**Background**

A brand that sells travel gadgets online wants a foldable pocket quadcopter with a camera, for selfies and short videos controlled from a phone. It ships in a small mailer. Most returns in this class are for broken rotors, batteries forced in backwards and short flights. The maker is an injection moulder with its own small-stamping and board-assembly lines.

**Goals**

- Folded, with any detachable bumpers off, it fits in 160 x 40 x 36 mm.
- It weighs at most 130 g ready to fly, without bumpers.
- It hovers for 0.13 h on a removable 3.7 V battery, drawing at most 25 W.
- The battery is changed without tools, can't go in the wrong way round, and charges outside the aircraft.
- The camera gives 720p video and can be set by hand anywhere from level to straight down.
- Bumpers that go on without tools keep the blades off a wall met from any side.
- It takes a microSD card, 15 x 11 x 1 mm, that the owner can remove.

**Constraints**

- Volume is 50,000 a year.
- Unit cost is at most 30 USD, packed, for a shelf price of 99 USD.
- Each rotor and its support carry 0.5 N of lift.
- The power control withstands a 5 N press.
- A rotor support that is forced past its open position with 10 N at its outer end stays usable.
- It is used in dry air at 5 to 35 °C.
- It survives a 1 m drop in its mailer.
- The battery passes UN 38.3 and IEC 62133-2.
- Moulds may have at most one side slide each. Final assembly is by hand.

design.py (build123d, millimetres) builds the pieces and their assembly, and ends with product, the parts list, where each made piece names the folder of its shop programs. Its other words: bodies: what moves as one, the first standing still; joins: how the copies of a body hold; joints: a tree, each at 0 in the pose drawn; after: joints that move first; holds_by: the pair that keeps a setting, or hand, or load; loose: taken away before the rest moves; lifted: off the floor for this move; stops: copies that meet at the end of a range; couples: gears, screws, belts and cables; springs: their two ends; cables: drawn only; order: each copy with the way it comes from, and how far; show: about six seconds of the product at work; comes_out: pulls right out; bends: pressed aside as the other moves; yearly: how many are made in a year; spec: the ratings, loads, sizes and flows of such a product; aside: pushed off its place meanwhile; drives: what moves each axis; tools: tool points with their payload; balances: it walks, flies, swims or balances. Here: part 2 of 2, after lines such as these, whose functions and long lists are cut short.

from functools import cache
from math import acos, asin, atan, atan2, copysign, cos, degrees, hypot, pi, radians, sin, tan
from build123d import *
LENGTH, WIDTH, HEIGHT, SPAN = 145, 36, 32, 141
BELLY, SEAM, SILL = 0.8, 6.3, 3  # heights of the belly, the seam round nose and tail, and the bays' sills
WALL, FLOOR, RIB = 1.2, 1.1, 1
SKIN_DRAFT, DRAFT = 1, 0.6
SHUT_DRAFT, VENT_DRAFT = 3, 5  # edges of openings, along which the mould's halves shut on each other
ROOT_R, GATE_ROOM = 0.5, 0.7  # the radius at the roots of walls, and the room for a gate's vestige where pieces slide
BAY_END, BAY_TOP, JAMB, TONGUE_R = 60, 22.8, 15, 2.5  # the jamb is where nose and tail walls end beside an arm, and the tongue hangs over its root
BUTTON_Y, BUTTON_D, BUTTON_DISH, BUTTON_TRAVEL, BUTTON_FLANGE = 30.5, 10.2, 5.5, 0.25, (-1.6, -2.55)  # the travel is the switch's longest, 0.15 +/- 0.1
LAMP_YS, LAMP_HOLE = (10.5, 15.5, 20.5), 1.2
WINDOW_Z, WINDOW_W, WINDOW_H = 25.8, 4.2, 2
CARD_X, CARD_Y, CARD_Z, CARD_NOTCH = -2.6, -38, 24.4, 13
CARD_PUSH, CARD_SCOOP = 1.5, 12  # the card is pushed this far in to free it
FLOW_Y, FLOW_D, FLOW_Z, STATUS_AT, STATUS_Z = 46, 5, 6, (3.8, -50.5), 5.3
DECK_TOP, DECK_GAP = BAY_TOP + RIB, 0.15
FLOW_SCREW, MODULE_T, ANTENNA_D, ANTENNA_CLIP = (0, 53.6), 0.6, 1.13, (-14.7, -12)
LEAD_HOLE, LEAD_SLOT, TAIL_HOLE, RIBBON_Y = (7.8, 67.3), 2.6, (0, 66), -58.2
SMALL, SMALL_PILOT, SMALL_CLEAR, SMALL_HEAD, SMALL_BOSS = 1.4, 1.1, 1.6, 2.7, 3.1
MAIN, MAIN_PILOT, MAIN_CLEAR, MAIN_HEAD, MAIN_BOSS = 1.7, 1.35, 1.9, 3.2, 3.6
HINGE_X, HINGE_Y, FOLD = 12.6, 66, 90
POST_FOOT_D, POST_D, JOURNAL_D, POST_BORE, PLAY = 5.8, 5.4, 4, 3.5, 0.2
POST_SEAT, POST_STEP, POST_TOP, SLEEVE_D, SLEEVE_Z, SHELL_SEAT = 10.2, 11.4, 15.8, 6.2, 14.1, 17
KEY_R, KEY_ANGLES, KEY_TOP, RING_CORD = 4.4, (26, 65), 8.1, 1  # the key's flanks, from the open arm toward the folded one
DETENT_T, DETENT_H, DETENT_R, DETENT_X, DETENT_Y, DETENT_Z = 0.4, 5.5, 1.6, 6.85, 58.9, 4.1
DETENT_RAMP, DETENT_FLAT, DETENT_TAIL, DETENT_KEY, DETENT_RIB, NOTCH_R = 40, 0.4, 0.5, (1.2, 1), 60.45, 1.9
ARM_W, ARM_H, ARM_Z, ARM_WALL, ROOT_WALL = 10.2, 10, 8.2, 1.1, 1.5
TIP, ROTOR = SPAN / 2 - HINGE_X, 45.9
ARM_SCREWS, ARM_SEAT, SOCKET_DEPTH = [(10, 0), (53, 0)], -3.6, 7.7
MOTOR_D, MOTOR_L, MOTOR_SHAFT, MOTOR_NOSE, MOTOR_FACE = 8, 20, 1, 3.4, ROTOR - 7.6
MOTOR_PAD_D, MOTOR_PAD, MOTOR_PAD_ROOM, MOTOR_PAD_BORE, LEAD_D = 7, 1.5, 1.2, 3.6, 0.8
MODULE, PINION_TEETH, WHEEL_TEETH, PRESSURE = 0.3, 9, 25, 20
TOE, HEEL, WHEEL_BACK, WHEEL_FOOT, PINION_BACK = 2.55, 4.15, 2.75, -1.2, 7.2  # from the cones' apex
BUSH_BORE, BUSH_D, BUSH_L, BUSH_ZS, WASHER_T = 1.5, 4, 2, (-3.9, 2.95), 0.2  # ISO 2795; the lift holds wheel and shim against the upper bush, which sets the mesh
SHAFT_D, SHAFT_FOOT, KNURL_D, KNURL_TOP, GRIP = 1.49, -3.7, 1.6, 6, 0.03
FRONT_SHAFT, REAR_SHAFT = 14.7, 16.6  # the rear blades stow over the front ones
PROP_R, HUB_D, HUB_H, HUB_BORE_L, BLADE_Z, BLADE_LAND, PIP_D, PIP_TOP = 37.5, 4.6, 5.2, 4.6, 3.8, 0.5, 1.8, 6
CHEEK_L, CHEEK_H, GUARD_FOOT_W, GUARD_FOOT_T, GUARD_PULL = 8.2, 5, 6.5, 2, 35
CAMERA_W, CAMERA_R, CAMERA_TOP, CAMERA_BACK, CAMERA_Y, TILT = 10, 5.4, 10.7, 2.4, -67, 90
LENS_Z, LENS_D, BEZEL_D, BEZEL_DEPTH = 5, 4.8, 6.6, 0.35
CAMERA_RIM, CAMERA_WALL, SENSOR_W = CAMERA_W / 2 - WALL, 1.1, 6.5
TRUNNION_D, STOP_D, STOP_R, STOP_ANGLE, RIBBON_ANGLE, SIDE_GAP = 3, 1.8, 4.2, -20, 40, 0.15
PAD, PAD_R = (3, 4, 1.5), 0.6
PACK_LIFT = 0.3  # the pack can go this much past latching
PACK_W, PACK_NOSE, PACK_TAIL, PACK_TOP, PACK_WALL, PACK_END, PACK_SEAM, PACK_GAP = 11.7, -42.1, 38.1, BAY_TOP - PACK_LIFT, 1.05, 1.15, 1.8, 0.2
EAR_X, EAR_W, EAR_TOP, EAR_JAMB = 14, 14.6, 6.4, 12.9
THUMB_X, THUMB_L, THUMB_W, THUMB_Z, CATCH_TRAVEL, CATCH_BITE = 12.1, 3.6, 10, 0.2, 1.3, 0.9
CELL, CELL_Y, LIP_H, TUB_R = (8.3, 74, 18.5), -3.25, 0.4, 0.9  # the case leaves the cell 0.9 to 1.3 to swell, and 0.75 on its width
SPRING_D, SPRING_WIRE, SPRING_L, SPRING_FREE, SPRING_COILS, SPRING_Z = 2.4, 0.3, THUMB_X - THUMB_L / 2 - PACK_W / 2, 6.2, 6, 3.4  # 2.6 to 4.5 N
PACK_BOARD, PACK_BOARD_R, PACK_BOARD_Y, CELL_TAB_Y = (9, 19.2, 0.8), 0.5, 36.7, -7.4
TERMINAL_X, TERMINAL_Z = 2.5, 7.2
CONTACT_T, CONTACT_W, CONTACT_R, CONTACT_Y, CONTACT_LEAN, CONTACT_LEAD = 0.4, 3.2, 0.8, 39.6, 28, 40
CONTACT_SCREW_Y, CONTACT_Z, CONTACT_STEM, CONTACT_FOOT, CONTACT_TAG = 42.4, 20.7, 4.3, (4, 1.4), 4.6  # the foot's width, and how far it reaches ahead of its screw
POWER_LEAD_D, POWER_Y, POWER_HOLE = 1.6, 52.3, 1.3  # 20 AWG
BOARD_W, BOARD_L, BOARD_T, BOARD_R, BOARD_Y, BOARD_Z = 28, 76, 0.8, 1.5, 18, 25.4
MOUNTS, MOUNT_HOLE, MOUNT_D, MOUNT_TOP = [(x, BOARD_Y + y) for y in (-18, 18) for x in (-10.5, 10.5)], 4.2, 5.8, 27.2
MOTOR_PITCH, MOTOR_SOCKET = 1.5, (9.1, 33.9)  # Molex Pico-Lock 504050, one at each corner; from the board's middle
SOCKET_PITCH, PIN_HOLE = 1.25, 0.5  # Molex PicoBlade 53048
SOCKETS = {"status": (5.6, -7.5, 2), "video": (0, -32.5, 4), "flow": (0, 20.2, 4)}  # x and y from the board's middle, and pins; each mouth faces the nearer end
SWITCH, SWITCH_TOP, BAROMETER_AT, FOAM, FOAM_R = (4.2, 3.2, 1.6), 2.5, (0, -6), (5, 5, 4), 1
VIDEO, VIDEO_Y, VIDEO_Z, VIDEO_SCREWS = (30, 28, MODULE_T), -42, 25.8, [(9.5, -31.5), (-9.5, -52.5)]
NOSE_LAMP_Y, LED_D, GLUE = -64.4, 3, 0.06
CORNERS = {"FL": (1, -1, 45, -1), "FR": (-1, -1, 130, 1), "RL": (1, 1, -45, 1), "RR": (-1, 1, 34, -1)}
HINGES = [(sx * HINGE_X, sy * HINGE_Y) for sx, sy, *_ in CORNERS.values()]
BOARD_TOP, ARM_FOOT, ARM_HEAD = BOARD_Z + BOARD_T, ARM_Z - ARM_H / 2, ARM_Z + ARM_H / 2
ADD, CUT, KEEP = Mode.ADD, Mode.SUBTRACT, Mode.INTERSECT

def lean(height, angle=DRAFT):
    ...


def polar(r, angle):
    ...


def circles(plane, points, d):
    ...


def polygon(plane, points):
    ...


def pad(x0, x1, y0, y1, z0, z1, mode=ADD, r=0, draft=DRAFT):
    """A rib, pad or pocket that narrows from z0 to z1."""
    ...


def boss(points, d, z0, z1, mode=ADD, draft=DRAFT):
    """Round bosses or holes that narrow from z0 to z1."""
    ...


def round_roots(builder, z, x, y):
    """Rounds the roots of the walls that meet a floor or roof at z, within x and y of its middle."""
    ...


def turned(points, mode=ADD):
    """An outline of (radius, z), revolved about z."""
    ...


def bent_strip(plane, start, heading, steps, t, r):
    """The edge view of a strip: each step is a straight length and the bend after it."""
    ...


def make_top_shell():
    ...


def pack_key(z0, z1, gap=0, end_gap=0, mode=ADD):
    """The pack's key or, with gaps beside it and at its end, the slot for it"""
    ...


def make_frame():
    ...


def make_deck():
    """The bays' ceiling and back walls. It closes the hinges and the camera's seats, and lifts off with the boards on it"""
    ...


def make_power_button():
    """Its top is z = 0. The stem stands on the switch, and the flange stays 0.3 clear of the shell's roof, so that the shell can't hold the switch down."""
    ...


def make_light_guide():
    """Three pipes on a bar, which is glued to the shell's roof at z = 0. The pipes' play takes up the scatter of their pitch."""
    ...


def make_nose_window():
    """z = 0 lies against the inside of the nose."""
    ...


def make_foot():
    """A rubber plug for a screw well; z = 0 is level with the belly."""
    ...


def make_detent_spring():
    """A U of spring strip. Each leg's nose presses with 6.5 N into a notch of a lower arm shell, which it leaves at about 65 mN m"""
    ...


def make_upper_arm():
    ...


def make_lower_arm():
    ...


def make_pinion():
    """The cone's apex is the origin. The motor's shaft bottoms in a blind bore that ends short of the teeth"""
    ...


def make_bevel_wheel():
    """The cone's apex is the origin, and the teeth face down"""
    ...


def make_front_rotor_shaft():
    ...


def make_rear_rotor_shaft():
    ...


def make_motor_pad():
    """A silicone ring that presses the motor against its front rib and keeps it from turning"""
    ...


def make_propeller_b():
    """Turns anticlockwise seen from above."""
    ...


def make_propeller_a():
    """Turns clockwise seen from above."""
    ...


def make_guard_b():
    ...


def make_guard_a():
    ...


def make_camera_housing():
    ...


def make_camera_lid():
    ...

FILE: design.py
@cache
def make_friction_pad():
    """Solid rubber, squeezed by a fifth against the camera's barrel, which it holds with about 10 mN m"""
    with BuildPart() as rubber:
        pad(-PAD[0] / 2, PAD[0] / 2, -PAD[1] / 2, PAD[1] / 2, 0, PAD[2], r=PAD_R, draft=0)
    return rubber.part


# ---- Battery pack ----

@cache
def terminal_slots():
    half = CONTACT_W / 2 + 0.35
    with BuildPart() as tool:
        for sx in (1, -1):
            pad(sx * (TERMINAL_X - half), sx * (TERMINAL_X + half), PACK_BOARD_Y - 0.25, PACK_TAIL + 3, PACK_TOP + 1, TERMINAL_Z)
    return tool.part


@cache
def catch_ways():
    """The ways of the catches, and the notch through which the charger reaches the thermistor's pad."""
    mouth = THUMB_W / 2 + PLAY + lean(EAR_TOP - WALL - 0.25 - PACK_SEAM, SHUT_DRAFT)
    with BuildPart() as tool:
        pad(PACK_W / 2, EAR_JAMB, -EAR_W / 2 + FLOOR, EAR_W / 2 - FLOOR, PACK_SEAM, EAR_TOP - WALL)
        fillet(tool.edges().filter_by_position(Axis.Z, SILL, EAR_TOP).filter_by_position(Axis.X, 0, THUMB_X), ROOT_R)
        pad(EAR_JAMB - 1, EAR_X + 5, -mouth, mouth, PACK_SEAM, EAR_TOP - WALL, draft=SHUT_DRAFT)
        mirror(about=Plane.YZ)
        pad(-1.3, 1.3, PACK_BOARD_Y - 0.2, PACK_TAIL + 3, PACK_SEAM, 6, draft=SHUT_DRAFT)
    return tool.part


@cache
def make_battery_case():
    """A tub that is filled upside down. Each ear holds its catch and spring between the tub's wall and two jambs before the base goes on"""
    x, back, foot = PACK_W / 2, PACK_BOARD_Y - PACK_BOARD[2] - 0.05, TERMINAL_Z - 1
    with BuildPart() as guides:  # of the protection board, with a lead-in
        for sx in (1, -1):
            pad(sx * (x - 2), sx * (x - 0.5), back - 1.3, back, PACK_TOP - 0.5, foot)
        extrude(polygon(Plane.YZ, [(back - 0.7, foot), (back, foot), (back, foot + 1.5)]), x, both=True, mode=CUT)
    with BuildPart() as case:
        pad(-x, x, PACK_NOSE, PACK_TAIL, PACK_SEAM, PACK_TOP, r=1.2)
        chamfer(case.edges().group_by(Axis.Z)[-1], 0.4)
        pad(-EAR_X, EAR_X, -EAR_W / 2, EAR_W / 2, PACK_SEAM, EAR_TOP, r=1, draft=SHUT_DRAFT)
        round_roots(case, EAR_TOP, x, -PACK_NOSE)
        pack_key(PACK_SEAM, PACK_TOP - 0.5)
        # the cell's room, with rounded corners, and the protection board's
        pad(-x + PACK_WALL, x - PACK_WALL, PACK_NOSE + PACK_END, PACK_TAIL - PACK_END, PACK_SEAM, PACK_TOP - PACK_WALL, CUT, TUB_R)
        round_roots(case, PACK_TOP - PACK_WALL, x, -PACK_NOSE)
        pad(-x + PACK_WALL, x - PACK_WALL, back - 0.8, PACK_TAIL - PACK_END, PACK_SEAM, PACK_TOP - PACK_WALL, CUT, 0.4)
        add(catch_ways(), mode=CUT)
        add(guides.part)
        add(terminal_slots(), mode=CUT)
    return case.part


@cache
def make_battery_base():
    x, nose, tail = PACK_W / 2, PACK_NOSE, PACK_TAIL
    with BuildPart() as base:
        pad(-x, x, nose, tail, PACK_SEAM, BELLY, r=1.2)
        pad(-EAR_X, EAR_X, -EAR_W / 2, EAR_W / 2, PACK_SEAM, BELLY, r=1)
        pack_key(PACK_SEAM, BELLY)
        # the lip locates the case for welding
        x, nose, tail = x - PACK_WALL - 0.06, nose + PACK_END + 0.06, tail - PACK_END - 0.06
        pad(-x, x, nose, tail, PACK_SEAM, PACK_SEAM + LIP_H, r=TUB_R)
        pad(-x + RIB, x - RIB, nose + RIB, tail - RIB, PACK_SEAM + LIP_H, PACK_SEAM, CUT, 0.5)
        for sx in (1, -1):
            pad(sx * (THUMB_X - THUMB_L / 2 - CATCH_TRAVEL), sx * (EAR_X + 5), -THUMB_W / 2 - PLAY, THUMB_W / 2 + PLAY, PACK_SEAM, BELLY, CUT, 0.5, 0)
    return base.part


@cache
def make_battery_catch():
    """The left one as it lies in the pack: a slider with a barb and a ribbed thumb pad. The pack is pinched and lifted out by the pads' bare sides."""
    low, high, half = PACK_SEAM + 0.05, EAR_TOP - WALL - 0.25, EAR_W / 2 - FLOOR - PLAY
    back, barb, sole = PACK_W / 2 + CATCH_TRAVEL + GATE_ROOM, EAR_X + PACK_GAP - lean(SILL - PACK_SEAM, SHUT_DRAFT) + CATCH_BITE, THUMB_Z + 0.3
    with BuildPart() as catch:
        pad(back, EAR_JAMB, -half, half, low, high, r=0.3)
        for sy in (1, -1):  # chamfers that clear the way's rounded roof
            extrude(polygon(Plane.YZ, [(sy * (half - 0.4), high), (sy * half, high), (sy * half, high - 0.4)]), EAR_X, both=True, mode=CUT)
        extrude(polygon(Plane.XZ, [(THUMB_X, SILL + 0.02), (barb, SILL + 0.02), (barb, SILL + 0.4), (EAR_X - 0.1, high), (THUMB_X, high)]), THUMB_W / 2, both=True)
        pad(THUMB_X - THUMB_L / 2, THUMB_X + THUMB_L / 2, -THUMB_W / 2, THUMB_W / 2, SILL + 0.1, sole, r=0.6, draft=0)
        for k in (-1, 0, 1):
            pad(THUMB_X + 1.2 * k - 0.4, THUMB_X + 1.2 * k + 0.4, -THUMB_W / 2 + 0.6, THUMB_W / 2 - 0.6, sole, THUMB_Z, draft=15)
        # spring pocket and two cores
        pad(back - 1, PACK_W / 2 + SPRING_L, -SPRING_D / 2 - PLAY, SPRING_D / 2 + PLAY, high, low, CUT, draft=0)
        for sy in (1, -1):
            pad(back + 1.1, EAR_JAMB - 1, sy * 2.5, sy * (half - 1.1), high, low + 1, CUT, 0.4)
    return catch.part


@cache
def make_catch_spring():
    with BuildPart() as spring:
        boss([(0, 0)], SPRING_D, 0, SPRING_L, draft=0)
        boss([(0, 0)], SPRING_D - 2 * SPRING_WIRE, 0, SPRING_L, CUT, 0)
    return spring.part


@cache
def make_protection_board():
    w, l, t = PACK_BOARD
    with BuildPart() as board:
        pad(-w / 2, w / 2, -l / 2, l / 2, 0, t, r=PACK_BOARD_R, draft=0)
    return board.part


def contact_steps():
    """From the solder tag, past the screw and down to the lead-in."""
    r, a = CONTACT_R + CONTACT_T / 2, radians(CONTACT_LEAN)
    leaf = (CONTACT_Y - PACK_BOARD_Y - CONTACT_T / 2 - 2 * r * (1 - cos(a))) / sin(a)
    return [(CONTACT_TAG + CONTACT_SCREW_Y - CONTACT_Y - r, 90), (CONTACT_STEM, -CONTACT_LEAN), (leaf, CONTACT_LEAN + CONTACT_LEAD), (2.4, 0)]


@cache
def make_battery_contact():
    """Its foot is screwed up against the deck's pedestal at the origin, so that no solder carries the leaf's 3 N"""
    width, ahead = CONTACT_FOOT
    with BuildPart() as contact:
        extrude(bent_strip(Plane.YZ, (CONTACT_TAG, -CONTACT_T / 2), 180, contact_steps(), CONTACT_T, CONTACT_R), CONTACT_W / 2, both=True)
        pad(-width / 2, width / 2, -ahead, CONTACT_TAG, 0, -CONTACT_T, draft=0)
        boss([(0, 0)], SMALL_CLEAR, 0, -CONTACT_T, CUT, 0)
    return contact.part


# ---- Flight board ----

def socket_pins(name):
    """Where a socket's pins stand on the flight board."""
    x, y, pins = SOCKETS[name]
    return [(x + (k - (pins - 1) / 2) * SOCKET_PITCH, y) for k in range(pins)]


def socket_place(name):
    """A socket's x and y on the flight board, and the end that its mouth faces. A motor's socket goes by the name of its corner."""
    x, y = SOCKETS[name][:2] if name in SOCKETS else (sign * size for sign, size in zip(CORNERS[name], MOTOR_SOCKET))
    return x, y, 1 if y > 0 else -1


@cache
def make_flight_board():
    with BuildPart() as board:
        pad(-BOARD_W / 2, BOARD_W / 2, -BOARD_L / 2, BOARD_L / 2, 0, BOARD_T, r=BOARD_R, draft=0)
        boss([(x, y - BOARD_Y) for x, y in MOUNTS], MOUNT_HOLE, 0, BOARD_T, CUT, 0)
        boss([(sx * TERMINAL_X, POWER_Y - BOARD_Y) for sx in (1, -1)], POWER_HOLE, 0, BOARD_T, CUT, 0)
        boss([at for name in SOCKETS for at in socket_pins(name)], PIN_HOLE, 0, BOARD_T, CUT, 0)
    return board.part


@cache
def make_board_mount():
    """A silicone grommet; z = 0 stands on the deck"""
    r, low, top = SMALL_BOSS / 2, BOARD_Z - DECK_TOP, MOUNT_TOP - DECK_TOP + 0.15
    with BuildPart() as mount:
        turned([(r, 0), (MOUNT_D / 2, 0), (MOUNT_D / 2, low), (MOUNT_HOLE / 2, low), (MOUNT_HOLE / 2, low + BOARD_T), (MOUNT_HOLE / 2 + 0.4, low + BOARD_T),
                (MOUNT_HOLE / 2 + 0.1, top), (r, top)])
    return mount.part


@cache
def make_barometer_foam():
    with BuildPart() as foam:
        pad(-FOAM[0] / 2, FOAM[0] / 2, -FOAM[1] / 2, FOAM[1] / 2, 0, FOAM[2], r=FOAM_R, draft=0)
    return foam.part



def tapping_screw(d, length, head, high):
    with BuildPart() as screw:
        turned([(0, -length), (0.15, -length), (d / 2, 0.8 * d - length), (d / 2, 0), (head / 2, 0), (head / 2, 0.55 * high), (0.35 * head, high), (0, high)])
        for u, v in ((0.5 * d, 0.14 * d), (0.14 * d, 0.5 * d)):
            pad(-u, u, -v, v, high, 0.35 * high, CUT, draft=0)
    return screw.part


def make_arm_screw():
    return tapping_screw(SMALL, 6, SMALL_HEAD, 1.16)


def make_module_screw():
    return tapping_screw(SMALL, 3.5, SMALL_HEAD, 1.16)


def make_board_screw():
    return tapping_screw(SMALL, 4, 4.6, 0.9)


def make_main_screw():
    return tapping_screw(MAIN, 12, MAIN_HEAD, 1.41)


def make_motor():
    """The front face is z = 0."""
    r = MOTOR_D / 2
    with BuildPart() as motor:
        turned([(0, -MOTOR_L), (r - 0.2, -MOTOR_L), (r, 0.2 - MOTOR_L), (r, -0.3), (r - 0.3, 0), (MOTOR_SHAFT / 2 + 0.02, 0), (MOTOR_SHAFT / 2 + 0.02, 3 - MOTOR_L), (0, 3 - MOTOR_L)])
    return motor.part


def make_motor_shaft():
    with BuildPart() as shaft:
        boss([(0, 0)], MOTOR_SHAFT, 3.05 - MOTOR_L, MOTOR_NOSE, draft=0)
    return shaft.part


def make_bush():
    with BuildPart() as bush:
        boss([(0, 0)], BUSH_D, 0, BUSH_L, draft=0)
        boss([(0, 0)], BUSH_BORE, 0, BUSH_L, CUT, 0)
    return bush.part


def make_shim():
    with BuildPart() as washer:
        boss([(0, 0)], 3, 0, WASHER_T, draft=0)
        boss([(0, 0)], BUSH_BORE + 0.05, 0, WASHER_T, CUT, 0)
    return washer.part


def make_hinge_ring():
    with BuildPart() as ring:
        Torus((JOURNAL_D + RING_CORD) / 2, RING_CORD / 2)
    return ring.part


def make_lamp():
    """A 3 mm LED with its flange on z = 0."""
    with BuildPart() as lamp:
        boss([(0, 0)], 3.8, 0, 1, draft=0)
        boss([(0, 0)], LED_D, 1, 3.66, draft=0)
        with Locations((0, 0, 3.66)):
            Sphere(LED_D / 2)
        boss([(-1.25, 0), (1.25, 0)], 0.5, 0, -4, draft=0)
    return lamp.part


def make_camera_module():
    """As it lies in the camera housing."""
    front, half = CAMERA_WALL + BEZEL_DEPTH - CAMERA_R + 0.1, SENSOR_W / 2
    with BuildPart() as module:
        pad(-half, half, front, 0, LENS_Z - half, LENS_Z + half, draft=0)
        face = Plane((0, front, LENS_Z), x_dir=(1, 0, 0), z_dir=(0, -1, 0))
        extrude(circles(face, [(0, 0)], LENS_D), CAMERA_WALL)
        extrude(circles(face.offset(CAMERA_WALL), [(0, 0)], 3), -0.2, mode=CUT)
    return module.part


def make_flow_module():
    """The lens looks down the z axis; z = 0 is the underside of its board."""
    screw = FLOW_SCREW[1] - FLOW_Y
    with BuildPart() as module:
        pad(-5, 5, -4.5, screw + 2.6, 0, MODULE_T, r=1, draft=0)
        boss([(0, screw)], SMALL_CLEAR, 0, 1, CUT, 0)
        pad(-3.5, 3.5, -3.5, 3.5, 0, SILL - FLOW_Z, draft=0)
        boss([(0, 0)], FLOW_D - PLAY, SILL - FLOW_Z, BELLY + 0.4 - FLOW_Z, draft=0)
        pad(-3, 3, -3.5, 0, MODULE_T, 1.7, draft=0)
        pad(-3, 3, 1, 3.5, MODULE_T, 3, draft=0)
    return module.part


def make_video_module():
    """Board, radio shield, ribbon and harness connectors, and a microSD socket below."""
    w, l, t = VIDEO
    card, slot = CARD_Y - VIDEO_Y, CARD_Z - VIDEO_Z
    with BuildPart() as module:
        pad(-w / 2, w / 2, -l / 2, l / 2, 0, t, r=1.5, draft=0)
        boss([(x, y - VIDEO_Y) for x, y in VIDEO_SCREWS], SMALL_CLEAR, 0, t, CUT, 0)
        pad(-7, 7, -7.5, 7.5, t, t + 1.8, draft=0)
        pad(-4, 4, -l / 2 + 0.5, -l / 2 + 4, t, t + 1.2, draft=0)
        pad(-3.2, 3.2, l / 2 - 5, l / 2 - 1.5, t, t + 2.6, draft=0)
        pad(5, 9, -l / 2 + 0.5, -l / 2 + 4, t, t + 2.6, draft=0)
        pad(-w / 2, 0, card - 6.3, card + 6.3, 0, slot - 0.2, draft=0)
        pad(-w, CARD_X + CARD_PUSH, card - 5.5 + GRIP / 2, card + 5.5 - GRIP / 2, slot, slot + 1, CUT, draft=0)
    return module.part


def make_memory_card():
    with BuildPart() as card:  # microSD, 15 x 11 x 1
        pad(-15, 0, -5.5, 5.5, 0, 1, r=0.8, draft=0)
    return card.part


def socket(pins):
    """Its pins stand along x, and its mouth faces +y."""
    half = (pins - 1) * SOCKET_PITCH / 2
    with BuildPart() as housing:
        pad(-half - 1.5, half + 1.5, -0.9, 4.6, 0, 3.5, draft=0)
        pad(-half - 0.9, half + 0.9, 1.6, 5, 0.5, 3, CUT, draft=0)
        pad(-half - 0.3, half + 0.3, 3, 5, 3, 3.5, CUT, draft=0)  # keyway
        boss([(k * SOCKET_PITCH - half, 0) for k in range(pins)], PIN_HOLE - 0.1, 0, -1.6, draft=0)
    return housing.part


def plug(pins):
    half = (pins - 1) * SOCKET_PITCH / 2
    with BuildPart() as housing:
        pad(-half - 0.9 - GRIP / 2, half + 0.9 + GRIP / 2, 1.6, 4.6, 0.5, 3, draft=0)
        pad(-half - 0.25, half + 0.25, 3.1, 4.6, 3, 3.4, draft=0)  # key
        pad(-half - 1.4, half + 1.4, 4.6, 5.6, 0.3, 3.4, draft=0)
    return housing.part


def make_lead_socket():
    """Pico-Lock, soldered flat on the board; its mouth faces +y."""
    with BuildPart() as housing:
        pad(-3.4, 3.4, -2.8, 3.35, 0, 2, draft=0)
        pad(-2.3, 2.3, -0.6, 4, 0.3, 1.7, CUT, draft=0)
        pad(-0.9, 0.9, 1.5, 4, 1.7, 2, CUT, draft=0)  # keyway
    return housing.part


def make_lead_plug():
    with BuildPart() as housing:
        pad(-2.3 - GRIP / 2, 2.3 + GRIP / 2, -0.6, 3.35, 0.3, 1.7, draft=0)
        pad(-0.85, 0.85, 1.6, 3.35, 1.7, 2, draft=0)  # key
        pad(-3.2, 3.2, 3.35, 4.6, 0.2, 2, draft=0)
    return housing.part


def make_lamp_socket():
    return socket(2)


def make_lamp_plug():
    return plug(2)


def make_signal_socket():
    return socket(4)


def make_signal_plug():
    return plug(4)


def make_switch():
    w, l, h = SWITCH
    with BuildPart() as switch:
        pad(-w / 2, w / 2, -l / 2, l / 2, 0, h, draft=0)
        boss([(0, 0)], 2.1, h, 0.8 - BUTTON_TRAVEL, CUT, 0)
    return switch.part


def make_switch_plunger():
    with BuildPart() as plunger:
        boss([(0, 0)], 2, 0.8, SWITCH_TOP, draft=0)
    return plunger.part


def make_cell():
    w, l, h = CELL
    with BuildPart() as cell:
        pad(-w / 2, w / 2, -l / 2, l / 2, 0, h, draft=0)
        fillet(cell.edges().filter_by(Axis.Y), 1.2)
    return cell.part


# ---- Places ----

def at_arm(corner, x=0, z=0, turn=(0, 0, 0)):
    sx, sy, *_ = CORNERS[corner]
    return Location((sx * HINGE_X, sy * HINGE_Y, ARM_Z), (0, 0, 90 - 90 * sx)) * Location((x, 0, z), turn)


def at_propeller(corner):
    sx, sy, angle, _ = CORNERS[corner]
    return Location((sx * (HINGE_X + ROTOR), sy * HINGE_Y, ARM_Z + SHAFT_FOOT + (FRONT_SHAFT if sy < 0 else REAR_SHAFT) - HUB_BORE_L), (0, 0, angle))


def at_socket(name):
    x, y, end = socket_place(name)
    return Location((x, BOARD_Y + y, BOARD_TOP), (0, 0, 90 - 90 * end))


AT_CAMERA = Location((0, CAMERA_Y, SEAM))
PLUGS = {"Lead": list(CORNERS), "Lamp": ["status"], "Signal": ["video", "flow"]}
FLIP = (180, 0, 0)

NUMBER = {corner: k + 1 for k, corner in enumerate(CORNERS)}
SHAFT = {"FL": "Front rotor shaft-1", "FR": "Front rotor shaft-2", "RL": "Rear rotor shaft-1", "RR": "Rear rotor shaft-2"}
PROPELLER = {"FL": "Propeller A-1", "FR": "Propeller B-1", "RL": "Propeller B-2", "RR": "Propeller A-2"}
GUARD = {"FL": "Guard A-1", "FR": "Guard B-1", "RL": "Guard B-2", "RR": "Guard A-2"}  # every band turns outward
PARKED = {corner: -angle * sense % 180 for corner, (_, _, angle, sense) in CORNERS.items()}  # the blades lie along the arm
RATIO = WHEEL_TEETH / PINION_TEETH
UP, DOWN = [0, 0, 1], [0, 0, -1]


def on_arm(corner, x, y=0, z=0):
    return list((at_arm(corner) * Location((x, y, z))).position)


def put(copies, way, travel):
    return {"put": copies if isinstance(copies, list) else [copies], "from": way, "travel": travel}


def copies(piece, count):
    return [f"{piece}-{k + 1}" for k in range(count)]


def arm_steps(corner):
    n, out = NUMBER[corner], [CORNERS[corner][0], 0, 0]
    return {"group": f"arm {corner}", "steps": [
        {"put": [f"Lower arm-{n}"]}, put(f"Bush-{2 * n - 1}", UP, 10),
        {"group": f"motor {corner}", "steps": [{"put": [f"Motor-{n}", f"Motor shaft-{n}"]}, put(f"Pinion-{n}", out, 8), put(f"Motor pad-{n}", [-v for v in out], 8)]},
        put(f"@motor {corner}", UP, 12),
        {"group": f"spindle {corner}", "steps": [{"put": [SHAFT[corner]]}, put(f"Bevel wheel-{n}", UP, 16), put(f"Shim-{n}", UP, 14)]}, put(f"@spindle {corner}", UP, 12),
        {"group": f"cover {corner}", "steps": [{"put": [f"Upper arm-{n}"]}, put(f"Bush-{2 * n}", DOWN, 10)]}, put(f"@cover {corner}", UP, 20),
        put([f"Arm screw-{2 * n - 1}", f"Arm screw-{2 * n}"], DOWN, 10)]}


def cable(d, finish, *runs):
    """Each run is a body and points on it."""
    spots = [(body, Vector(p)) for body, points in runs for p in points]
    ways = [(spots[k + 1][1] - p).normalized() if k == 0 else (p - spots[k - 1][1]).normalized() if k == len(spots) - 1 else
            ((spots[k + 1][1] - p).normalized() + (p - spots[k - 1][1]).normalized()).normalized() for k, (_, p) in enumerate(spots)]
    return {"d": d, "finish": finish, "through": [[body, list(p), list(way)] for (body, p), way in zip(spots, ways)]}


def into_plug(name, across=0):
    x, y, end = socket_place(name)
    back, high = (5.6, 1.8) if name in SOCKETS else (4.6, 1)
    return [(x + across, BOARD_Y + y + end * out, BOARD_TOP + high) for out in (back + 2.4, back)]

def motor_lead(corner, side):
    """26 AWG: along the arm, round the hinge post, up through the deck with a slack bow for the fold, and on to the plug. Side -1 is the motor's plus lead, and goes to pin 1."""
    sx, sy, _, sense = CORNERS[corner]
    tail, s = MOTOR_FACE - MOTOR_L, side * (LEAD_D / 2 + 0.02)
    inside = [(tail, side, 0), (tail - 2.8, side * 1.2, 0), (ARM_SCREWS[0][0], side * 2.6, 1.3), (6.5, side * 3, 2.1), (1.5, side * 3.05, 2.1), (-0.6, side * 3.08, 2.1), (-2.2, side * 2.2, 2.2), (-3.05, side * 0.7, 2.8),
              (-3.5, s, 4), (-3.9, s, 5.6)]
    x, y = sx * LEAD_HOLE[0], sy * LEAD_HOLE[1] + sx * s
    bow = [(sx * 8.3, y + sy * 1.5, 16.4), (sx * 7.5, y + sy * 2.2, 19.2)]
    over = [(sx * 8.8 - sy * s, sy * 64, 27.4)] + [(sx * 11.6 + s, y, 28.2) for y in (-55, -30) if sy < 0]
    colour = {(1, -1): "white", (1, 1): "black", (-1, -1): "red", (-1, 1): "blue"}[sense, side]
    return cable(LEAD_D, f"{colour} plastic", (f"arm {corner}", [on_arm(corner, *p) for p in inside]),
                 ("frame", [*bow, (x, y, BAY_TOP - 0.5), (x, y, DECK_TOP + 0.8), *over, *into_plug(corner, -sy * side * MOTOR_PITCH / 2)]))


def made(folder, material, finish, **more):
    return {"folder": folder, "material": material, "finish": finish, **more}


def screw(name, d, length, pitch):
    return {"bought": name, "finish": "blackened steel", "material": "steel", "threads": [{"male": True, "d": d, "pitch": -pitch, "from": [0, 0, 0], "to": [0, 0, -length]}]}


GLOSS, BLACK = "#0b0b0d gloss plastic", "#18181a plastic"
MOTOR_NAME = "coreless DC motor 820, 8 x 20, 3.7 V 3 A, 64000 rpm, 0.32 ohm, knurled shaft"
SWITCH_NAME = "tact switch PTS810, 4.2 x 3.2 x 2.5, 4 N"
RIBBON_EXIT = [(0, CAMERA_Y + y, SEAM + z) for y, z in ((0, 2.4), polar(CAMERA_R - 1.2, RIBBON_ANGLE), polar(CAMERA_R + 0.6, RIBBON_ANGLE))]
TAG_Z = CONTACT_Z - CONTACT_T - POWER_LEAD_D / 2
POWER_LEAD = [(CONTACT_SCREW_Y + CONTACT_TAG - 2, TAG_Z), (CONTACT_SCREW_Y + CONTACT_TAG + 0.5, TAG_Z), (POWER_Y - 1.4, TAG_Z + 1.4), (POWER_Y, BOARD_Z - 1.1), (POWER_Y, BOARD_Z)]
VIDEO_TOP, PACK_TABS, PACK_BOARD_Z = VIDEO_Z + VIDEO[2], PACK_BOARD_Y - PACK_BOARD[2], PACK_SEAM + LIP_H + PACK_BOARD[1] / 2

product = {
    "name": "Folding pocket camera quadcopter",
    "yearly": 50000,
    "pieces": {
        "Frame": made("frame", "ABS", GLOSS),
        "Deck": made("deck", "ABS", BLACK),
        "Top shell": made("top_shell", "ABS", GLOSS),
        "Power button": made("power_button", "ABS", GLOSS),
        "Light guide": made("light_guide", "PC", "clear"),
        "Nose window": made("nose_window", "PC", "clear"),
        "Barometer foam": made("barometer_foam", "foam", "dark grey foam"),
        "Foot": made("foot", "silicone", "black rubber"),
        "Detent spring": made("detent_spring", "stainless spring steel 301", "stainless steel", flexible=True),
        "Upper arm": made("upper_arm", "ABS", BLACK),
        "Lower arm": made("lower_arm", "ABS", BLACK),
        "Motor pad": made("motor_pad", "silicone", "black rubber"),
        "Pinion": made("pinion", "PA6", "#e6dfc8 plastic"),
        "Bevel wheel": made("bevel_wheel", "acetal (POM)", "white plastic"),
        "Front rotor shaft": made("front_rotor_shaft", "stainless steel 420", "stainless steel"),
        "Rear rotor shaft": made("rear_rotor_shaft", "stainless steel 420", "stainless steel"),
        "Propeller A": made("propeller_a", "PA6", BLACK),
        "Propeller B": made("propeller_b", "PA6", BLACK),
        "Guard A": made("guard_a", "ABS", BLACK, flexible=True),
        "Guard B": made("guard_b", "ABS", BLACK, flexible=True),
        "Camera housing": made("camera_housing", "ABS", BLACK),
        "Camera lid": made("camera_lid", "ABS", BLACK),
        "Friction pad": made("friction_pad", "rubber EPDM", "black rubber"),
        "Flight board": made("flight_board", "FR4", "green"),
        "Board mount": made("board_mount", "silicone", "#d8e2e8 rubber"),
        "Battery contact": made("battery_contact", "phosphor bronze", "gold", flexible=True),
        "Battery case": made("battery_case", "ABS V0", BLACK),
        "Battery base": made("battery_base", "ABS V0", GLOSS),
        "Battery catch": made("battery_catch", "acetal (POM)", BLACK),
        "Catch spring": made("catch_spring", "spring steel", "steel"),
        "Protection board": made("protection_board", "FR4", "green"),
        "Main screw": {"bought": "TAPPING 1.7x12", "finish": "blackened steel"},
        "Arm screw": {"bought": "TAPPING 1.4x6", "finish": "blackened steel"},
        "Module screw": {"bought": "TAPPING 1.4x3.5"},
        "Board screw": screw("washer-head thread-forming screw 1.4 x 4", SMALL, 4, 0.63),
        "Hinge ring": {"bought": "ORING 4x1", "material": "rubber NBR"},
        "Bush": {"bought": "oil-filled sintered bronze plain bearing ISO 2795, 1.5 x 4 x 2, length js12", "material": "sintered bronze", "finish": "bronze"},
        "Shim": {"bought": "shim washer 1.5 x 3 x 0.2", "material": "steel", "finish": "steel"},
        "Motor": {"bought": MOTOR_NAME, "material": "steel", "finish": "nickel", "grams": 4.6},
        "Motor shaft": {"bought": MOTOR_NAME, "material": "steel", "finish": "steel", "grams": 0.13},
        "Camera module": {"bought": "camera module 720p, 1.3 megapixels, 6.5 x 6.5, 3.3 V, with ribbon", "material": "glass", "finish": "#4a4d55 plastic", "grams": 0.6},
        "Flow module": {"bought": "optical flow sensor module, 2.8 V 15 mA, serial", "material": "FR4", "finish": "#20302a plastic", "grams": 0.8},
        "Video module": {"bought": "2.4 GHz Wi-Fi H.264 video module with push-push microSD socket, 3 to 4.2 V 1.2 W", "material": "FR4", "finish": "#1c4fa0 plastic", "grams": 4},
        "Memory card": {"bought": "microSD card 16 GB", "material": "PC", "finish": "black plastic", "grams": 0.25},
        "Nose lamp": {"bought": "LED 3", "finish": "white plastic"},
        "Status lamp": {"bought": "LED 3", "finish": "red plastic"},
        "Lead socket": {"bought": "Pico-Lock 504050 socket, 2 pins, 3.5 A", "material": "PA6", "finish": "black plastic", "grams": 0.12},
        "Lead plug": {"bought": "Pico-Lock 504051 keyed plug, 2 pins, 3.5 A", "material": "PA6", "finish": "black plastic", "grams": 0.06},
        "Lamp socket": {"bought": "PicoBlade 53048 socket, 2 pins", "material": "PA6", "finish": "#efe8d2 plastic", "grams": 0.1},
        "Lamp plug": {"bought": "PicoBlade 51021 keyed plug, 2 pins", "material": "PA6", "finish": "white plastic", "grams": 0.06},
        "Signal socket": {"bought": "PicoBlade 53048 socket, 4 pins", "material": "PA6", "finish": "#efe8d2 plastic", "grams": 0.17},
        "Signal plug": {"bought": "PicoBlade 51021 keyed plug, 4 pins", "material": "PA6", "finish": "white plastic", "grams": 0.11},
        "Switch": {"bought": SWITCH_NAME, "material": "PA6", "finish": "steel", "grams": 0.06},
        "Switch plunger": {"bought": SWITCH_NAME, "material": "PA6", "finish": "black plastic", "grams": 0.01},
        "Cell": {"bought": "lithium polymer pouch cell 831874, 3.7 V 950 mAh 20 C", "material": "aluminium", "finish": "aluminium", "grams": 23.8},
    },
    "bodies": {
        "frame": ["Frame-1"],
        **{f"arm {c}": [f"Upper arm-{n}", f"Lower arm-{n}", f"Motor-{n}", f"Motor pad-{n}", *(f"{piece}-{2 * n - k}" for piece in ("Arm screw", "Bush") for k in (1, 0))] for c, n in NUMBER.items()},
        **{f"rotor {c}": [SHAFT[c], f"Bevel wheel-{n}", f"Shim-{n}", PROPELLER[c]] for c, n in NUMBER.items()},
        **{f"armature {c}": [f"Motor shaft-{n}", f"Pinion-{n}"] for c, n in NUMBER.items()},
        **{f"guard {c}": [GUARD[c]] for c in CORNERS},
        "camera": ["Camera housing-1", "Camera lid-1", "Camera module-1"],
        "button": ["Power button-1", "Switch plunger-1"],
        "battery": ["Battery case-1", "Battery base-1", "Cell-1", "Protection board-1", *copies("Catch spring", 2)],
        "left catch": ["Battery catch-1"],
        "right catch": ["Battery catch-2"],
    },
    "joins": [
        *[join for c, n in NUMBER.items() for join in (
            [f"Bush-{2 * n - 1}", f"Lower arm-{n}", "press"], [f"Bush-{2 * n}", f"Upper arm-{n}", "press"],
            [f"Pinion-{n}", f"Motor shaft-{n}", "press"], [f"Bevel wheel-{n}", SHAFT[c], "press"], [PROPELLER[c], SHAFT[c], "press"], [f"Foot-{n}", "Frame-1", "press"])],
        ["Light guide-1", "Top shell-1", "glue"], ["Nose window-1", "Top shell-1", "glue"], ["Status lamp-1", "Frame-1", "glue"], ["Nose lamp-1", "Deck-1", "glue"],
        ["Camera lid-1", "Camera housing-1", "glue"], ["Camera module-1", "Camera housing-1", "glue"],
        ["Barometer foam-1", "Top shell-1", "glue"], ["Friction pad-1", "Frame-1", "glue"], ["Cell-1", "Battery case-1", "glue"],  # by adhesive tape
        ["Memory card-1", "Video module-1", "press"],  # the socket's push-push latch holds it
        ["Switch-1", "Flight board-1", "solder"],
        *[join for kind, names in PLUGS.items() for k in range(1, len(names) + 1) for join in (
            [f"{kind} socket-{k}", "Flight board-1", "solder"], [f"{kind} plug-{k}", f"{kind} socket-{k}", "press"])],  # the plugs' locks
        ["Battery base-1", "Battery case-1", "weld"],  # ultrasonic
    ],
    "joints": [
        *[joint for (c, (sx, sy, _, sense)), n in zip(CORNERS.items(), NUMBER.values()) for joint in (
            {"name": f"fold {c}", "type": "hinge", "on": "frame", "moves": f"arm {c}", "at": on_arm(c, 0), "axis": [0, 0, -sx * sy], "range": [0, FOLD],
             "after": {f"guard {c}": GUARD_PULL, f"rotor {c}": PARKED[c]}, "holds_by": [f"Detent spring-{(n + 1) // 2}", f"Lower arm-{n}"]},  # the O-ring presses the root flat on its seat
            {"name": f"rotor {c}", "type": "hinge", "on": f"arm {c}", "moves": f"rotor {c}", "at": on_arm(c, ROTOR), "axis": [0, 0, sense]},
            {"name": f"motor {c}", "type": "hinge", "on": f"arm {c}", "moves": f"armature {c}", "at": on_arm(c, MOTOR_FACE), "axis": [sx * sense, 0, 0]},
            {"name": f"guard {c}", "type": "slide", "on": "frame", "moves": f"guard {c}", "at": on_arm(c, TIP), "axis": [sx, 0, 0], "range": [0, GUARD_PULL], "loose": True, "comes_out": True})],
        {"name": "camera tilt", "type": "hinge", "on": "frame", "moves": "camera", "at": [0, CAMERA_Y, SEAM], "axis": [1, 0, 0], "range": [0, TILT],
         "holds_by": ["Friction pad-1", "Camera housing-1"]},
        {"name": "button", "type": "slide", "on": "frame", "moves": "button", "at": [0, BUTTON_Y, HEIGHT], "axis": DOWN, "range": [0, BUTTON_TRAVEL], "holds_by": ["Switch-1", "Switch plunger-1"]},
        {"name": "battery", "type": "slide", "on": "frame", "moves": "battery", "at": [0, 0, SEAM], "axis": DOWN, "range": [-PACK_LIFT, PACK_TOP + 2], "comes_out": True, "lifted": True,
         "after": {"left catch": CATCH_TRAVEL, "right catch": CATCH_TRAVEL}, "holds_by": ["Battery catch-1", "Frame-1"]},
        *[{"name": name, "type": "slide", "on": "battery", "moves": name, "at": [sx * THUMB_X, 0, SPRING_Z], "axis": [-sx, 0, 0], "range": [0, CATCH_TRAVEL]}
          for name, sx in (("left catch", 1), ("right catch", -1))],
    ],
    "stops": [
        *[{"joint": f"fold {c}", "at": at, "between": [f"Lower arm-{n}", "Frame-1"]} for c, n in NUMBER.items() for at in (0, FOLD)],
        {"joint": "camera tilt", "at": 0, "between": ["Camera housing-1", "Frame-1"]}, {"joint": "camera tilt", "at": TILT, "between": ["Camera housing-1", "Deck-1"]},
        {"joint": "button", "at": BUTTON_TRAVEL, "between": ["Switch plunger-1", "Switch-1"]},
        {"joint": "battery", "at": -PACK_LIFT, "between": ["Battery case-1", "Deck-1"]},
        *[{"joint": name, "at": at, "between": [f"Battery catch-{k}", other]} for name, k in (("left catch", 1), ("right catch", 2)) for at, other in ((0, "Battery case-1"), (CATCH_TRAVEL, "Battery base-1"))],
    ],
    "couples": [{"follows": f"motor {c}", "drive": f"rotor {c}", "ratio": RATIO, "between": [f"Pinion-{n}", f"Bevel wheel-{n}"]} for c, n in NUMBER.items()],
    # The motor gives 1.13 mN m (2.2 A) for the length of a flight and 1.57 mN m (3 A, 3.5 V) at 44000 rpm; the bevel pair passes 90% of it.
    # In hover a rotor takes 2.4 mN m at 12400 rpm, and its motor 1.88 A, of which 1.3 W is heat. At 3 A it lifts 48 g.
    # With the drop in pack, contacts and leads, full thrust is 1.6 times the weight on a full cell, 1.4 times at 3.7 V and 1.3 times at 3.5 V.
    "drives": [{"joint": f"rotor {c}", "by": [f"Motor-{n}", f"Motor shaft-{n}"], "rated": 0.0028, "peak": 0.0039, "speed": 6 * 44000 / RATIO} for c, n in NUMBER.items()],
    "tools": [{"on": "Camera module-1", "at": [0, CAMERA_Y - CAMERA_R, SEAM + LENS_Z], "payload_kg": 0}],
    "balances": True,
    "bends": [["Detent spring-1", "Lower arm-1"], ["Detent spring-2", "Lower arm-3"],
              *[[contact, other] for contact in copies("Battery contact", 2) for other in ("Protection board-1", "Battery case-1")]],
    "springs": [{"copy": f"Catch spring-{k}", "from": ["battery", [sx * PACK_W / 2, 0, SPRING_Z]], "to": [name, [sx * (PACK_W / 2 + SPRING_L), 0, SPRING_Z]]}
                for name, k, sx in (("left catch", 1, 1), ("right catch", 2, -1))],
    # Rails: VBAT, 3.7 V, 6.5 A in hover and 12.5 A at most, from the cell through its 15 A fuse, its protection switch (which trips above 19 A), two contacts
    #     and two 20 AWG leads to the flight board (J1, J2). The pack's thermistor is read by the charger.
    #   VCAM, 4 V and 0.36 A, through the power switch Q6 and the step-up converter U5, which holds it when VBAT sags: video module, which feeds the camera and the nose lamp, and the regulator U4.
    #   2V8, 60 mA, from U4: controller U1, inertial sensor U2, barometer U3, current amplifiers, lamps, flow module.
    # Motors FL, FR, RL, RR, 1.88 A each in hover, at three quarters duty: low-side switches Q1 to Q4 with 3 A flyback diodes, sockets J3 to J6, two 26 AWG leads each.
    #   The plus lead (red on the clockwise motors, white on the anticlockwise ones) is on pin 1, VBAT; the blue or black one is on pin 2, the switch.
    #   U1 reads each motor's current on a shunt, through the amplifiers U6 to U9 (0.5 V an ampere), limits it to 3 A, and stops a motor that is stalled.
    # Video module: J8, four cores (VCAM, ground, serial pair). Camera: ribbon to the video module. Flow module: J9, four cores. Status lamp: switch Q5, J7, two leads, with the red anode lead on pin 1.
    # Power button SW1 closes Q6, and U1 then holds it closed. A press trips the break input of U1's timer, which stops all four motors without software;
    #   a long press or a flat cell opens Q6, and the pack then gives under 10 uA. The gates' pull-downs stop the motors after a fault. There are no brakes or encoders.
    "cables": [
        *[motor_lead(c, side) for c in CORNERS for side in (1, -1)],
        *[cable(POWER_LEAD_D, f"{colour} plastic", ("frame", [(sx * TERMINAL_X, y, z) for y, z in POWER_LEAD])) for colour, sx in (("red", 1), ("black", -1))],
        cable(0.3, "#c8862a plastic", ("camera", RIBBON_EXIT),
              ("frame", [(0, -60, 12), (0, -56, 12.6), (0, -53.5, 15.5), (0, -55.8, 18.6), (0, RIBBON_Y, BAY_TOP - 0.8), (0, RIBBON_Y, DECK_TOP + 1.5), (0, RIBBON_Y + 1.2, VIDEO_TOP + 0.6), (0, VIDEO_Y - VIDEO[1] / 2 + 0.5, VIDEO_TOP + 0.6)])),
        *[cable(0.6, f"{colour} plastic", ("frame", [(SOCKETS["video"][0] + x, y, BOARD_TOP + 1.8) for y in (VIDEO_Y + VIDEO[1] / 2 - 1.5, -26)] + into_plug("video", x)))
          for colour, x in zip(("red", "black", "yellow", "white"), (k * SOCKET_PITCH for k in (-1.5, -0.5, 0.5, 1.5)))],
        cable(1.4, "grey plastic", ("frame", [(0, FLOW_Y + 2.2, FLOW_Z + 3), (0.5, FLOW_Y + 2.2, 12), (4.2, 52, 15), (4.2, 57, 16), (0.5, 64.5, 19), (*TAIL_HOLE, BAY_TOP), (*TAIL_HOLE, DECK_TOP + 0.4),
                                              (0, 62.5, BOARD_TOP + 1.8), *into_plug("flow")])),
        *[cable(0.6, f"{colour} plastic", ("frame", [(STATUS_AT[0], STATUS_AT[1] + 1.25 * s, STATUS_Z + 5), (STATUS_AT[0], STATUS_AT[1] + 1.25 * s, 14), (STATUS_AT[0] + 0.4 * s, STATUS_AT[1], BAY_TOP),
                                                     *[(STATUS_AT[0] + 0.5 * s, y, DECK_TOP + 0.9) for y in (STATUS_AT[1] + 2.2, -38, -28)],
                                                     *[(4.6 + 0.35 * s, y, BOARD_TOP + 1.8) for y in (-22, -10)], *into_plug("status", s * SOCKET_PITCH / 2)]))
          for colour, s in (("red", -1), ("black", 1))],
        *[cable(0.6, f"{colour} plastic", ("frame", [(1.25 * s, NOSE_LAMP_Y + 4, WINDOW_Z), (1.25 * s + 0.6, NOSE_LAMP_Y + 5.3, WINDOW_Z + 1.4 - 0.4 * s), (5.6 + 0.6 * s, -57.6 - 0.4 * s, VIDEO_TOP + 1.6),
                                                     (7 + 0.6 * s, VIDEO_Y - VIDEO[1] / 2 + 0.5, VIDEO_TOP + 1.6)])) for colour, s in (("red", 1), ("black", -1))],
        cable(ANTENNA_D, "grey plastic", ("frame", [(-7, VIDEO_Y + 5, VIDEO_TOP + 0.7), (-9.5, VIDEO_Y + 7, VIDEO_TOP + 0.7), (-13.6, -28, VIDEO_TOP + 0.6), (-14.2, -22, DECK_TOP + 1),
                                                    *[(ANTENNA_CLIP[0], ANTENNA_CLIP[1] + y, DECK_TOP + 0.6) for y in (-3, 9)]])),  # the antenna: its far end is free
        *[cable(1.4, f"{colour} plastic", ("battery", [(sx * TERMINAL_X, y, PACK_BOARD_Z + CELL_TAB_Y) for y in (CELL_Y + CELL[1] / 2, PACK_TABS)])) for colour, sx in (("red", 1), ("black", -1))],
    ],
    "order": [
        {"group": "drone", "steps": [
            {"put": ["Frame-1"]},
            put("Status lamp-1", UP, 15), put("Flow module-1", UP, 15), put("Module screw-3", UP, 15), put("Friction pad-1", UP, 12),
            {"group": "camera", "steps": [{"put": ["Camera housing-1"]}, {"put": ["Camera module-1"], "path": [[0, CAMERA_WALL, 0], [12, 0, 0]]}, put("Camera lid-1", [1, 0, 0], 8)]}, put("@camera", UP, 20),
            put(copies("Detent spring", 2), UP, 12),
            *[step for c in CORNERS for step in (arm_steps(c), put(f"@arm {c}", UP, 20))],
            put(copies("Hinge ring", 4), UP, 10),
            {"group": "deck", "steps": [{"put": ["Deck-1"]}, put(copies("Battery contact", 2), DOWN, 16), put(["Module screw-4", "Module screw-5"], DOWN, 16)]}, put("@deck", UP, 25),
            put("Nose lamp-1", UP, 8), put("Video module-1", UP, 8), put(copies("Module screw", 2), UP, 8),
            {"group": "flight board", "steps": [{"put": ["Flight board-1"]}, put(["Switch-1", "Switch plunger-1"], UP, 6),
                                                *[put(copies(f"{kind} socket", len(names)), UP, 6) for kind, names in PLUGS.items()], put(copies("Board mount", 4), DOWN, 6)]},
            put("@flight board", UP, 20), put(copies("Board screw", 4), UP, 8),
            *[put(f"{kind} plug-{k + 1}", [0, socket_place(name)[2], 0], 4.2) for kind, names in PLUGS.items() for k, name in enumerate(names)],
            put("Power button-1", UP, 8),
            {"group": "top", "steps": [{"put": ["Top shell-1"]}, put("Light guide-1", DOWN, 28), {"put": ["Nose window-1"], "path": [[0, 3, 0], [0, 0, -24]]}, put("Barometer foam-1", DOWN, 28)]},
            put("@top", UP, 30), put(copies("Main screw", 4), DOWN, 24), put(copies("Foot", 4), DOWN, 6), put("Memory card-1", [-1, 0, 0], 18),
            put(list(PROPELLER.values()), UP, 10)]},
        {"group": "battery", "steps": [{"put": ["Battery case-1"]}, put(["Protection board-1", "Cell-1"], DOWN, 22), put(copies("Battery catch", 2), DOWN, 8),
                                       put(copies("Catch spring", 2), DOWN, 8), put("Battery base-1", DOWN, 6)]},
        {"put": ["@battery"]},
        {**put("@drone", UP, 26), "aside": {"Battery catch-1": [-CATCH_TRAVEL, 0, 0], "Battery catch-2": [CATCH_TRAVEL, 0, 0]}},
        *[put(GUARD[c], [CORNERS[c][0], 0, 0], GUARD_PULL) for c in CORNERS],
    ],
    "show": [
        {"move": {"button": BUTTON_TRAVEL}, "seconds": 0.2}, {"move": {"button": 0}, "seconds": 0.2}, {"light": True, "seconds": 0.2},
        {"move": {"camera tilt": TILT}, "seconds": 0.7}, {"move": {"camera tilt": 20}, "seconds": 0.5},
        {"move": {f"rotor {c}": 1800 + PARKED[c] for c in CORNERS}, "seconds": 2.5, "steady": True},
        {"move": {f"guard {c}": GUARD_PULL for c in CORNERS}, "seconds": 0.4},
        {"move": {"fold RL": FOLD, "fold RR": FOLD, "camera tilt": 0}, "seconds": 0.8}, {"move": {"fold FL": FOLD, "fold FR": FOLD}, "seconds": 0.8},
        {"move": {"fold FL": 0, "fold FR": 0}, "seconds": 0.6}, {"move": {"fold RL": 0, "fold RR": 0}, "seconds": 0.6},
        {"move": {f"guard {c}": 0 for c in CORNERS}, "seconds": 0.4},
    ],
    "spec": {"grams": 117, "size": [None, None, HEIGHT], "volts": 3.7, "watts": 25, "run_hours": 0.13,
             "loads": [{"on": SHAFT["FL"], "newtons": 0.5, "way": UP}, {"joint": "button", "newtons": 5}]},
}

if __name__ == "__main__":
    motor, motor_shaft, bush, shim, ring, lamp = make_motor(), make_motor_shaft(), make_bush(), make_shim(), make_hinge_ring(), make_lamp()
    arm_screw, module_screw, board_screw, main_screw = make_arm_screw(), make_module_screw(), make_board_screw(), make_main_screw()
    lead_socket, lead_plug, signal_socket, signal_plug = make_lead_socket(), make_lead_plug(), make_signal_socket(), make_signal_plug()
    module_screws = [*(Location((x, y, VIDEO_TOP)) for x, y in VIDEO_SCREWS), Location((*FLOW_SCREW, FLOW_Z + MODULE_T)),
                     *(Location((sx * TERMINAL_X, CONTACT_SCREW_Y, CONTACT_Z - CONTACT_T), FLIP) for sx in (1, -1))]
    nose_inside = -LENGTH / 2 + WALL + lean(WINDOW_Z - SEAM, SKIN_DRAFT)
    assembly = Compound(children=[
        Location() * make_frame(),  # Frame-1
        Location() * make_deck(),  # Deck-1
        Location() * make_top_shell(),  # Top shell-1
        Location((0, BUTTON_Y, HEIGHT - 0.1)) * make_power_button(),  # Power button-1
        Location((0, LAMP_YS[1], HEIGHT - WALL - 0.01)) * make_light_guide(),  # Light guide-1
        Location((0, nose_inside + 0.02, WINDOW_Z), (90, 0, 0)) * make_nose_window(),  # Nose window-1
        Location((*BAROMETER_AT, HEIGHT - WALL - FOAM[2])) * make_barometer_foam(),  # Barometer foam-1
        *[Location((x, y, BELLY)) * make_foot() for x, y in HINGES],  # Foot
        *[Location((x, y, POST_SEAT), FLIP) * main_screw for x, y in HINGES],  # Main screw
        *[Location((x, y, (ARM_HEAD + SLEEVE_Z) / 2)) * ring for x, y in HINGES],  # Hinge ring
        *[Location((0, sy * DETENT_Y, DETENT_Z), (0, 0, 90 - 90 * sy)) * make_detent_spring() for sy in (-1, 1)],  # Detent spring
        *[at_arm(c) * make_upper_arm() for c in CORNERS],  # Upper arm
        *[at_arm(c) * make_lower_arm() for c in CORNERS],  # Lower arm
        *[at_arm(c, x, ARM_SEAT, FLIP) * arm_screw for c in CORNERS for x, _ in ARM_SCREWS],  # Arm screw
        *[at_arm(c, ROTOR, z) * bush for c in CORNERS for z in BUSH_ZS],  # Bush
        *[at_arm(c, MOTOR_FACE, 0, (0, 90, 0)) * motor for c in CORNERS],  # Motor
        *[at_arm(c, MOTOR_FACE, 0, (0, 90, 0)) * motor_shaft for c in CORNERS],  # Motor shaft
        *[at_arm(c, MOTOR_FACE - MOTOR_L, 0, (0, -90, 0)) * make_motor_pad() for c in CORNERS],  # Motor pad
        *[at_arm(c, ROTOR, 0, (0, -90, 0)) * make_pinion() for c in CORNERS],  # Pinion
        *[at_arm(c, ROTOR) * make_bevel_wheel() for c in CORNERS],  # Bevel wheel
        *[at_arm(c, ROTOR, WHEEL_BACK) * shim for c in CORNERS],  # Shim
        *[at_arm(c, ROTOR, SHAFT_FOOT) * make_front_rotor_shaft() for c in ("FL", "FR")],  # Front rotor shaft
        *[at_arm(c, ROTOR, SHAFT_FOOT) * make_rear_rotor_shaft() for c in ("RL", "RR")],  # Rear rotor shaft
        *[at_propeller(c) * make_propeller_a() for c in ("FL", "RR")],  # Propeller A
        *[at_propeller(c) * make_propeller_b() for c in ("FR", "RL")],  # Propeller B
        *[at_arm(c, ROTOR) * make_guard_a() for c in ("FL", "RR")],  # Guard A
        *[at_arm(c, ROTOR) * make_guard_b() for c in ("FR", "RL")],  # Guard B
        AT_CAMERA * make_camera_housing(),  # Camera housing-1
        AT_CAMERA * make_camera_lid(),  # Camera lid-1
        AT_CAMERA * make_camera_module(),  # Camera module-1
        Location((0, 0.05 - DETENT_RIB, SEAM), (90, 0, 0)) * make_friction_pad(),  # Friction pad-1
        Location((0, FLOW_Y, FLOW_Z)) * make_flow_module(),  # Flow module-1
        Location((0, VIDEO_Y, VIDEO_Z)) * make_video_module(),  # Video module-1
        Location((CARD_X, CARD_Y, CARD_Z)) * make_memory_card(),  # Memory card-1
        *[place * module_screw for place in module_screws],  # Module screw
        Location((0, NOSE_LAMP_Y, WINDOW_Z), (90, 0, 0)) * lamp,  # Nose lamp-1
        Location((*STATUS_AT, STATUS_Z + 1), (180, 0, 90)) * make_lamp(),  # Status lamp-1
        Location((0, BOARD_Y, BOARD_Z)) * make_flight_board(),  # Flight board-1
        *[Location((x, y, DECK_TOP)) * make_board_mount() for x, y in MOUNTS],  # Board mount
        *[Location((x, y, MOUNT_TOP)) * board_screw for x, y in MOUNTS],  # Board screw
        *[at_socket(name) * lead_socket for name in PLUGS["Lead"]],  # Lead socket
        *[at_socket(name) * lead_plug for name in PLUGS["Lead"]],  # Lead plug
        at_socket("status") * make_lamp_socket(),  # Lamp socket-1
        at_socket("status") * make_lamp_plug(),  # Lamp plug-1
        *[at_socket(name) * signal_socket for name in PLUGS["Signal"]],  # Signal socket
        *[at_socket(name) * signal_plug for name in PLUGS["Signal"]],  # Signal plug
        Location((0, BUTTON_Y, BOARD_TOP)) * make_switch(),  # Switch-1
        Location((0, BUTTON_Y, BOARD_TOP)) * make_switch_plunger(),  # Switch plunger-1
        *[Location((sx * TERMINAL_X, CONTACT_SCREW_Y, CONTACT_Z)) * make_battery_contact() for sx in (1, -1)],  # Battery contact
        Location() * make_battery_case(),  # Battery case-1
        Location() * make_battery_base(),  # Battery base-1
        Location((0, CELL_Y, PACK_TOP - PACK_WALL - CELL[2])) * make_cell(),  # Cell-1
        Location((0, PACK_BOARD_Y, PACK_BOARD_Z), (90, 0, 0)) * make_protection_board(),  # Protection board-1
        *[Location((0, 0, 0), (0, 0, a)) * make_battery_catch() for a in (0, 180)],  # Battery catch
        *[Location((sx * PACK_W / 2, 0, SPRING_Z), (0, sx * 90, 0)) * make_catch_spring() for sx in (1, -1)],  # Catch spring
    ])
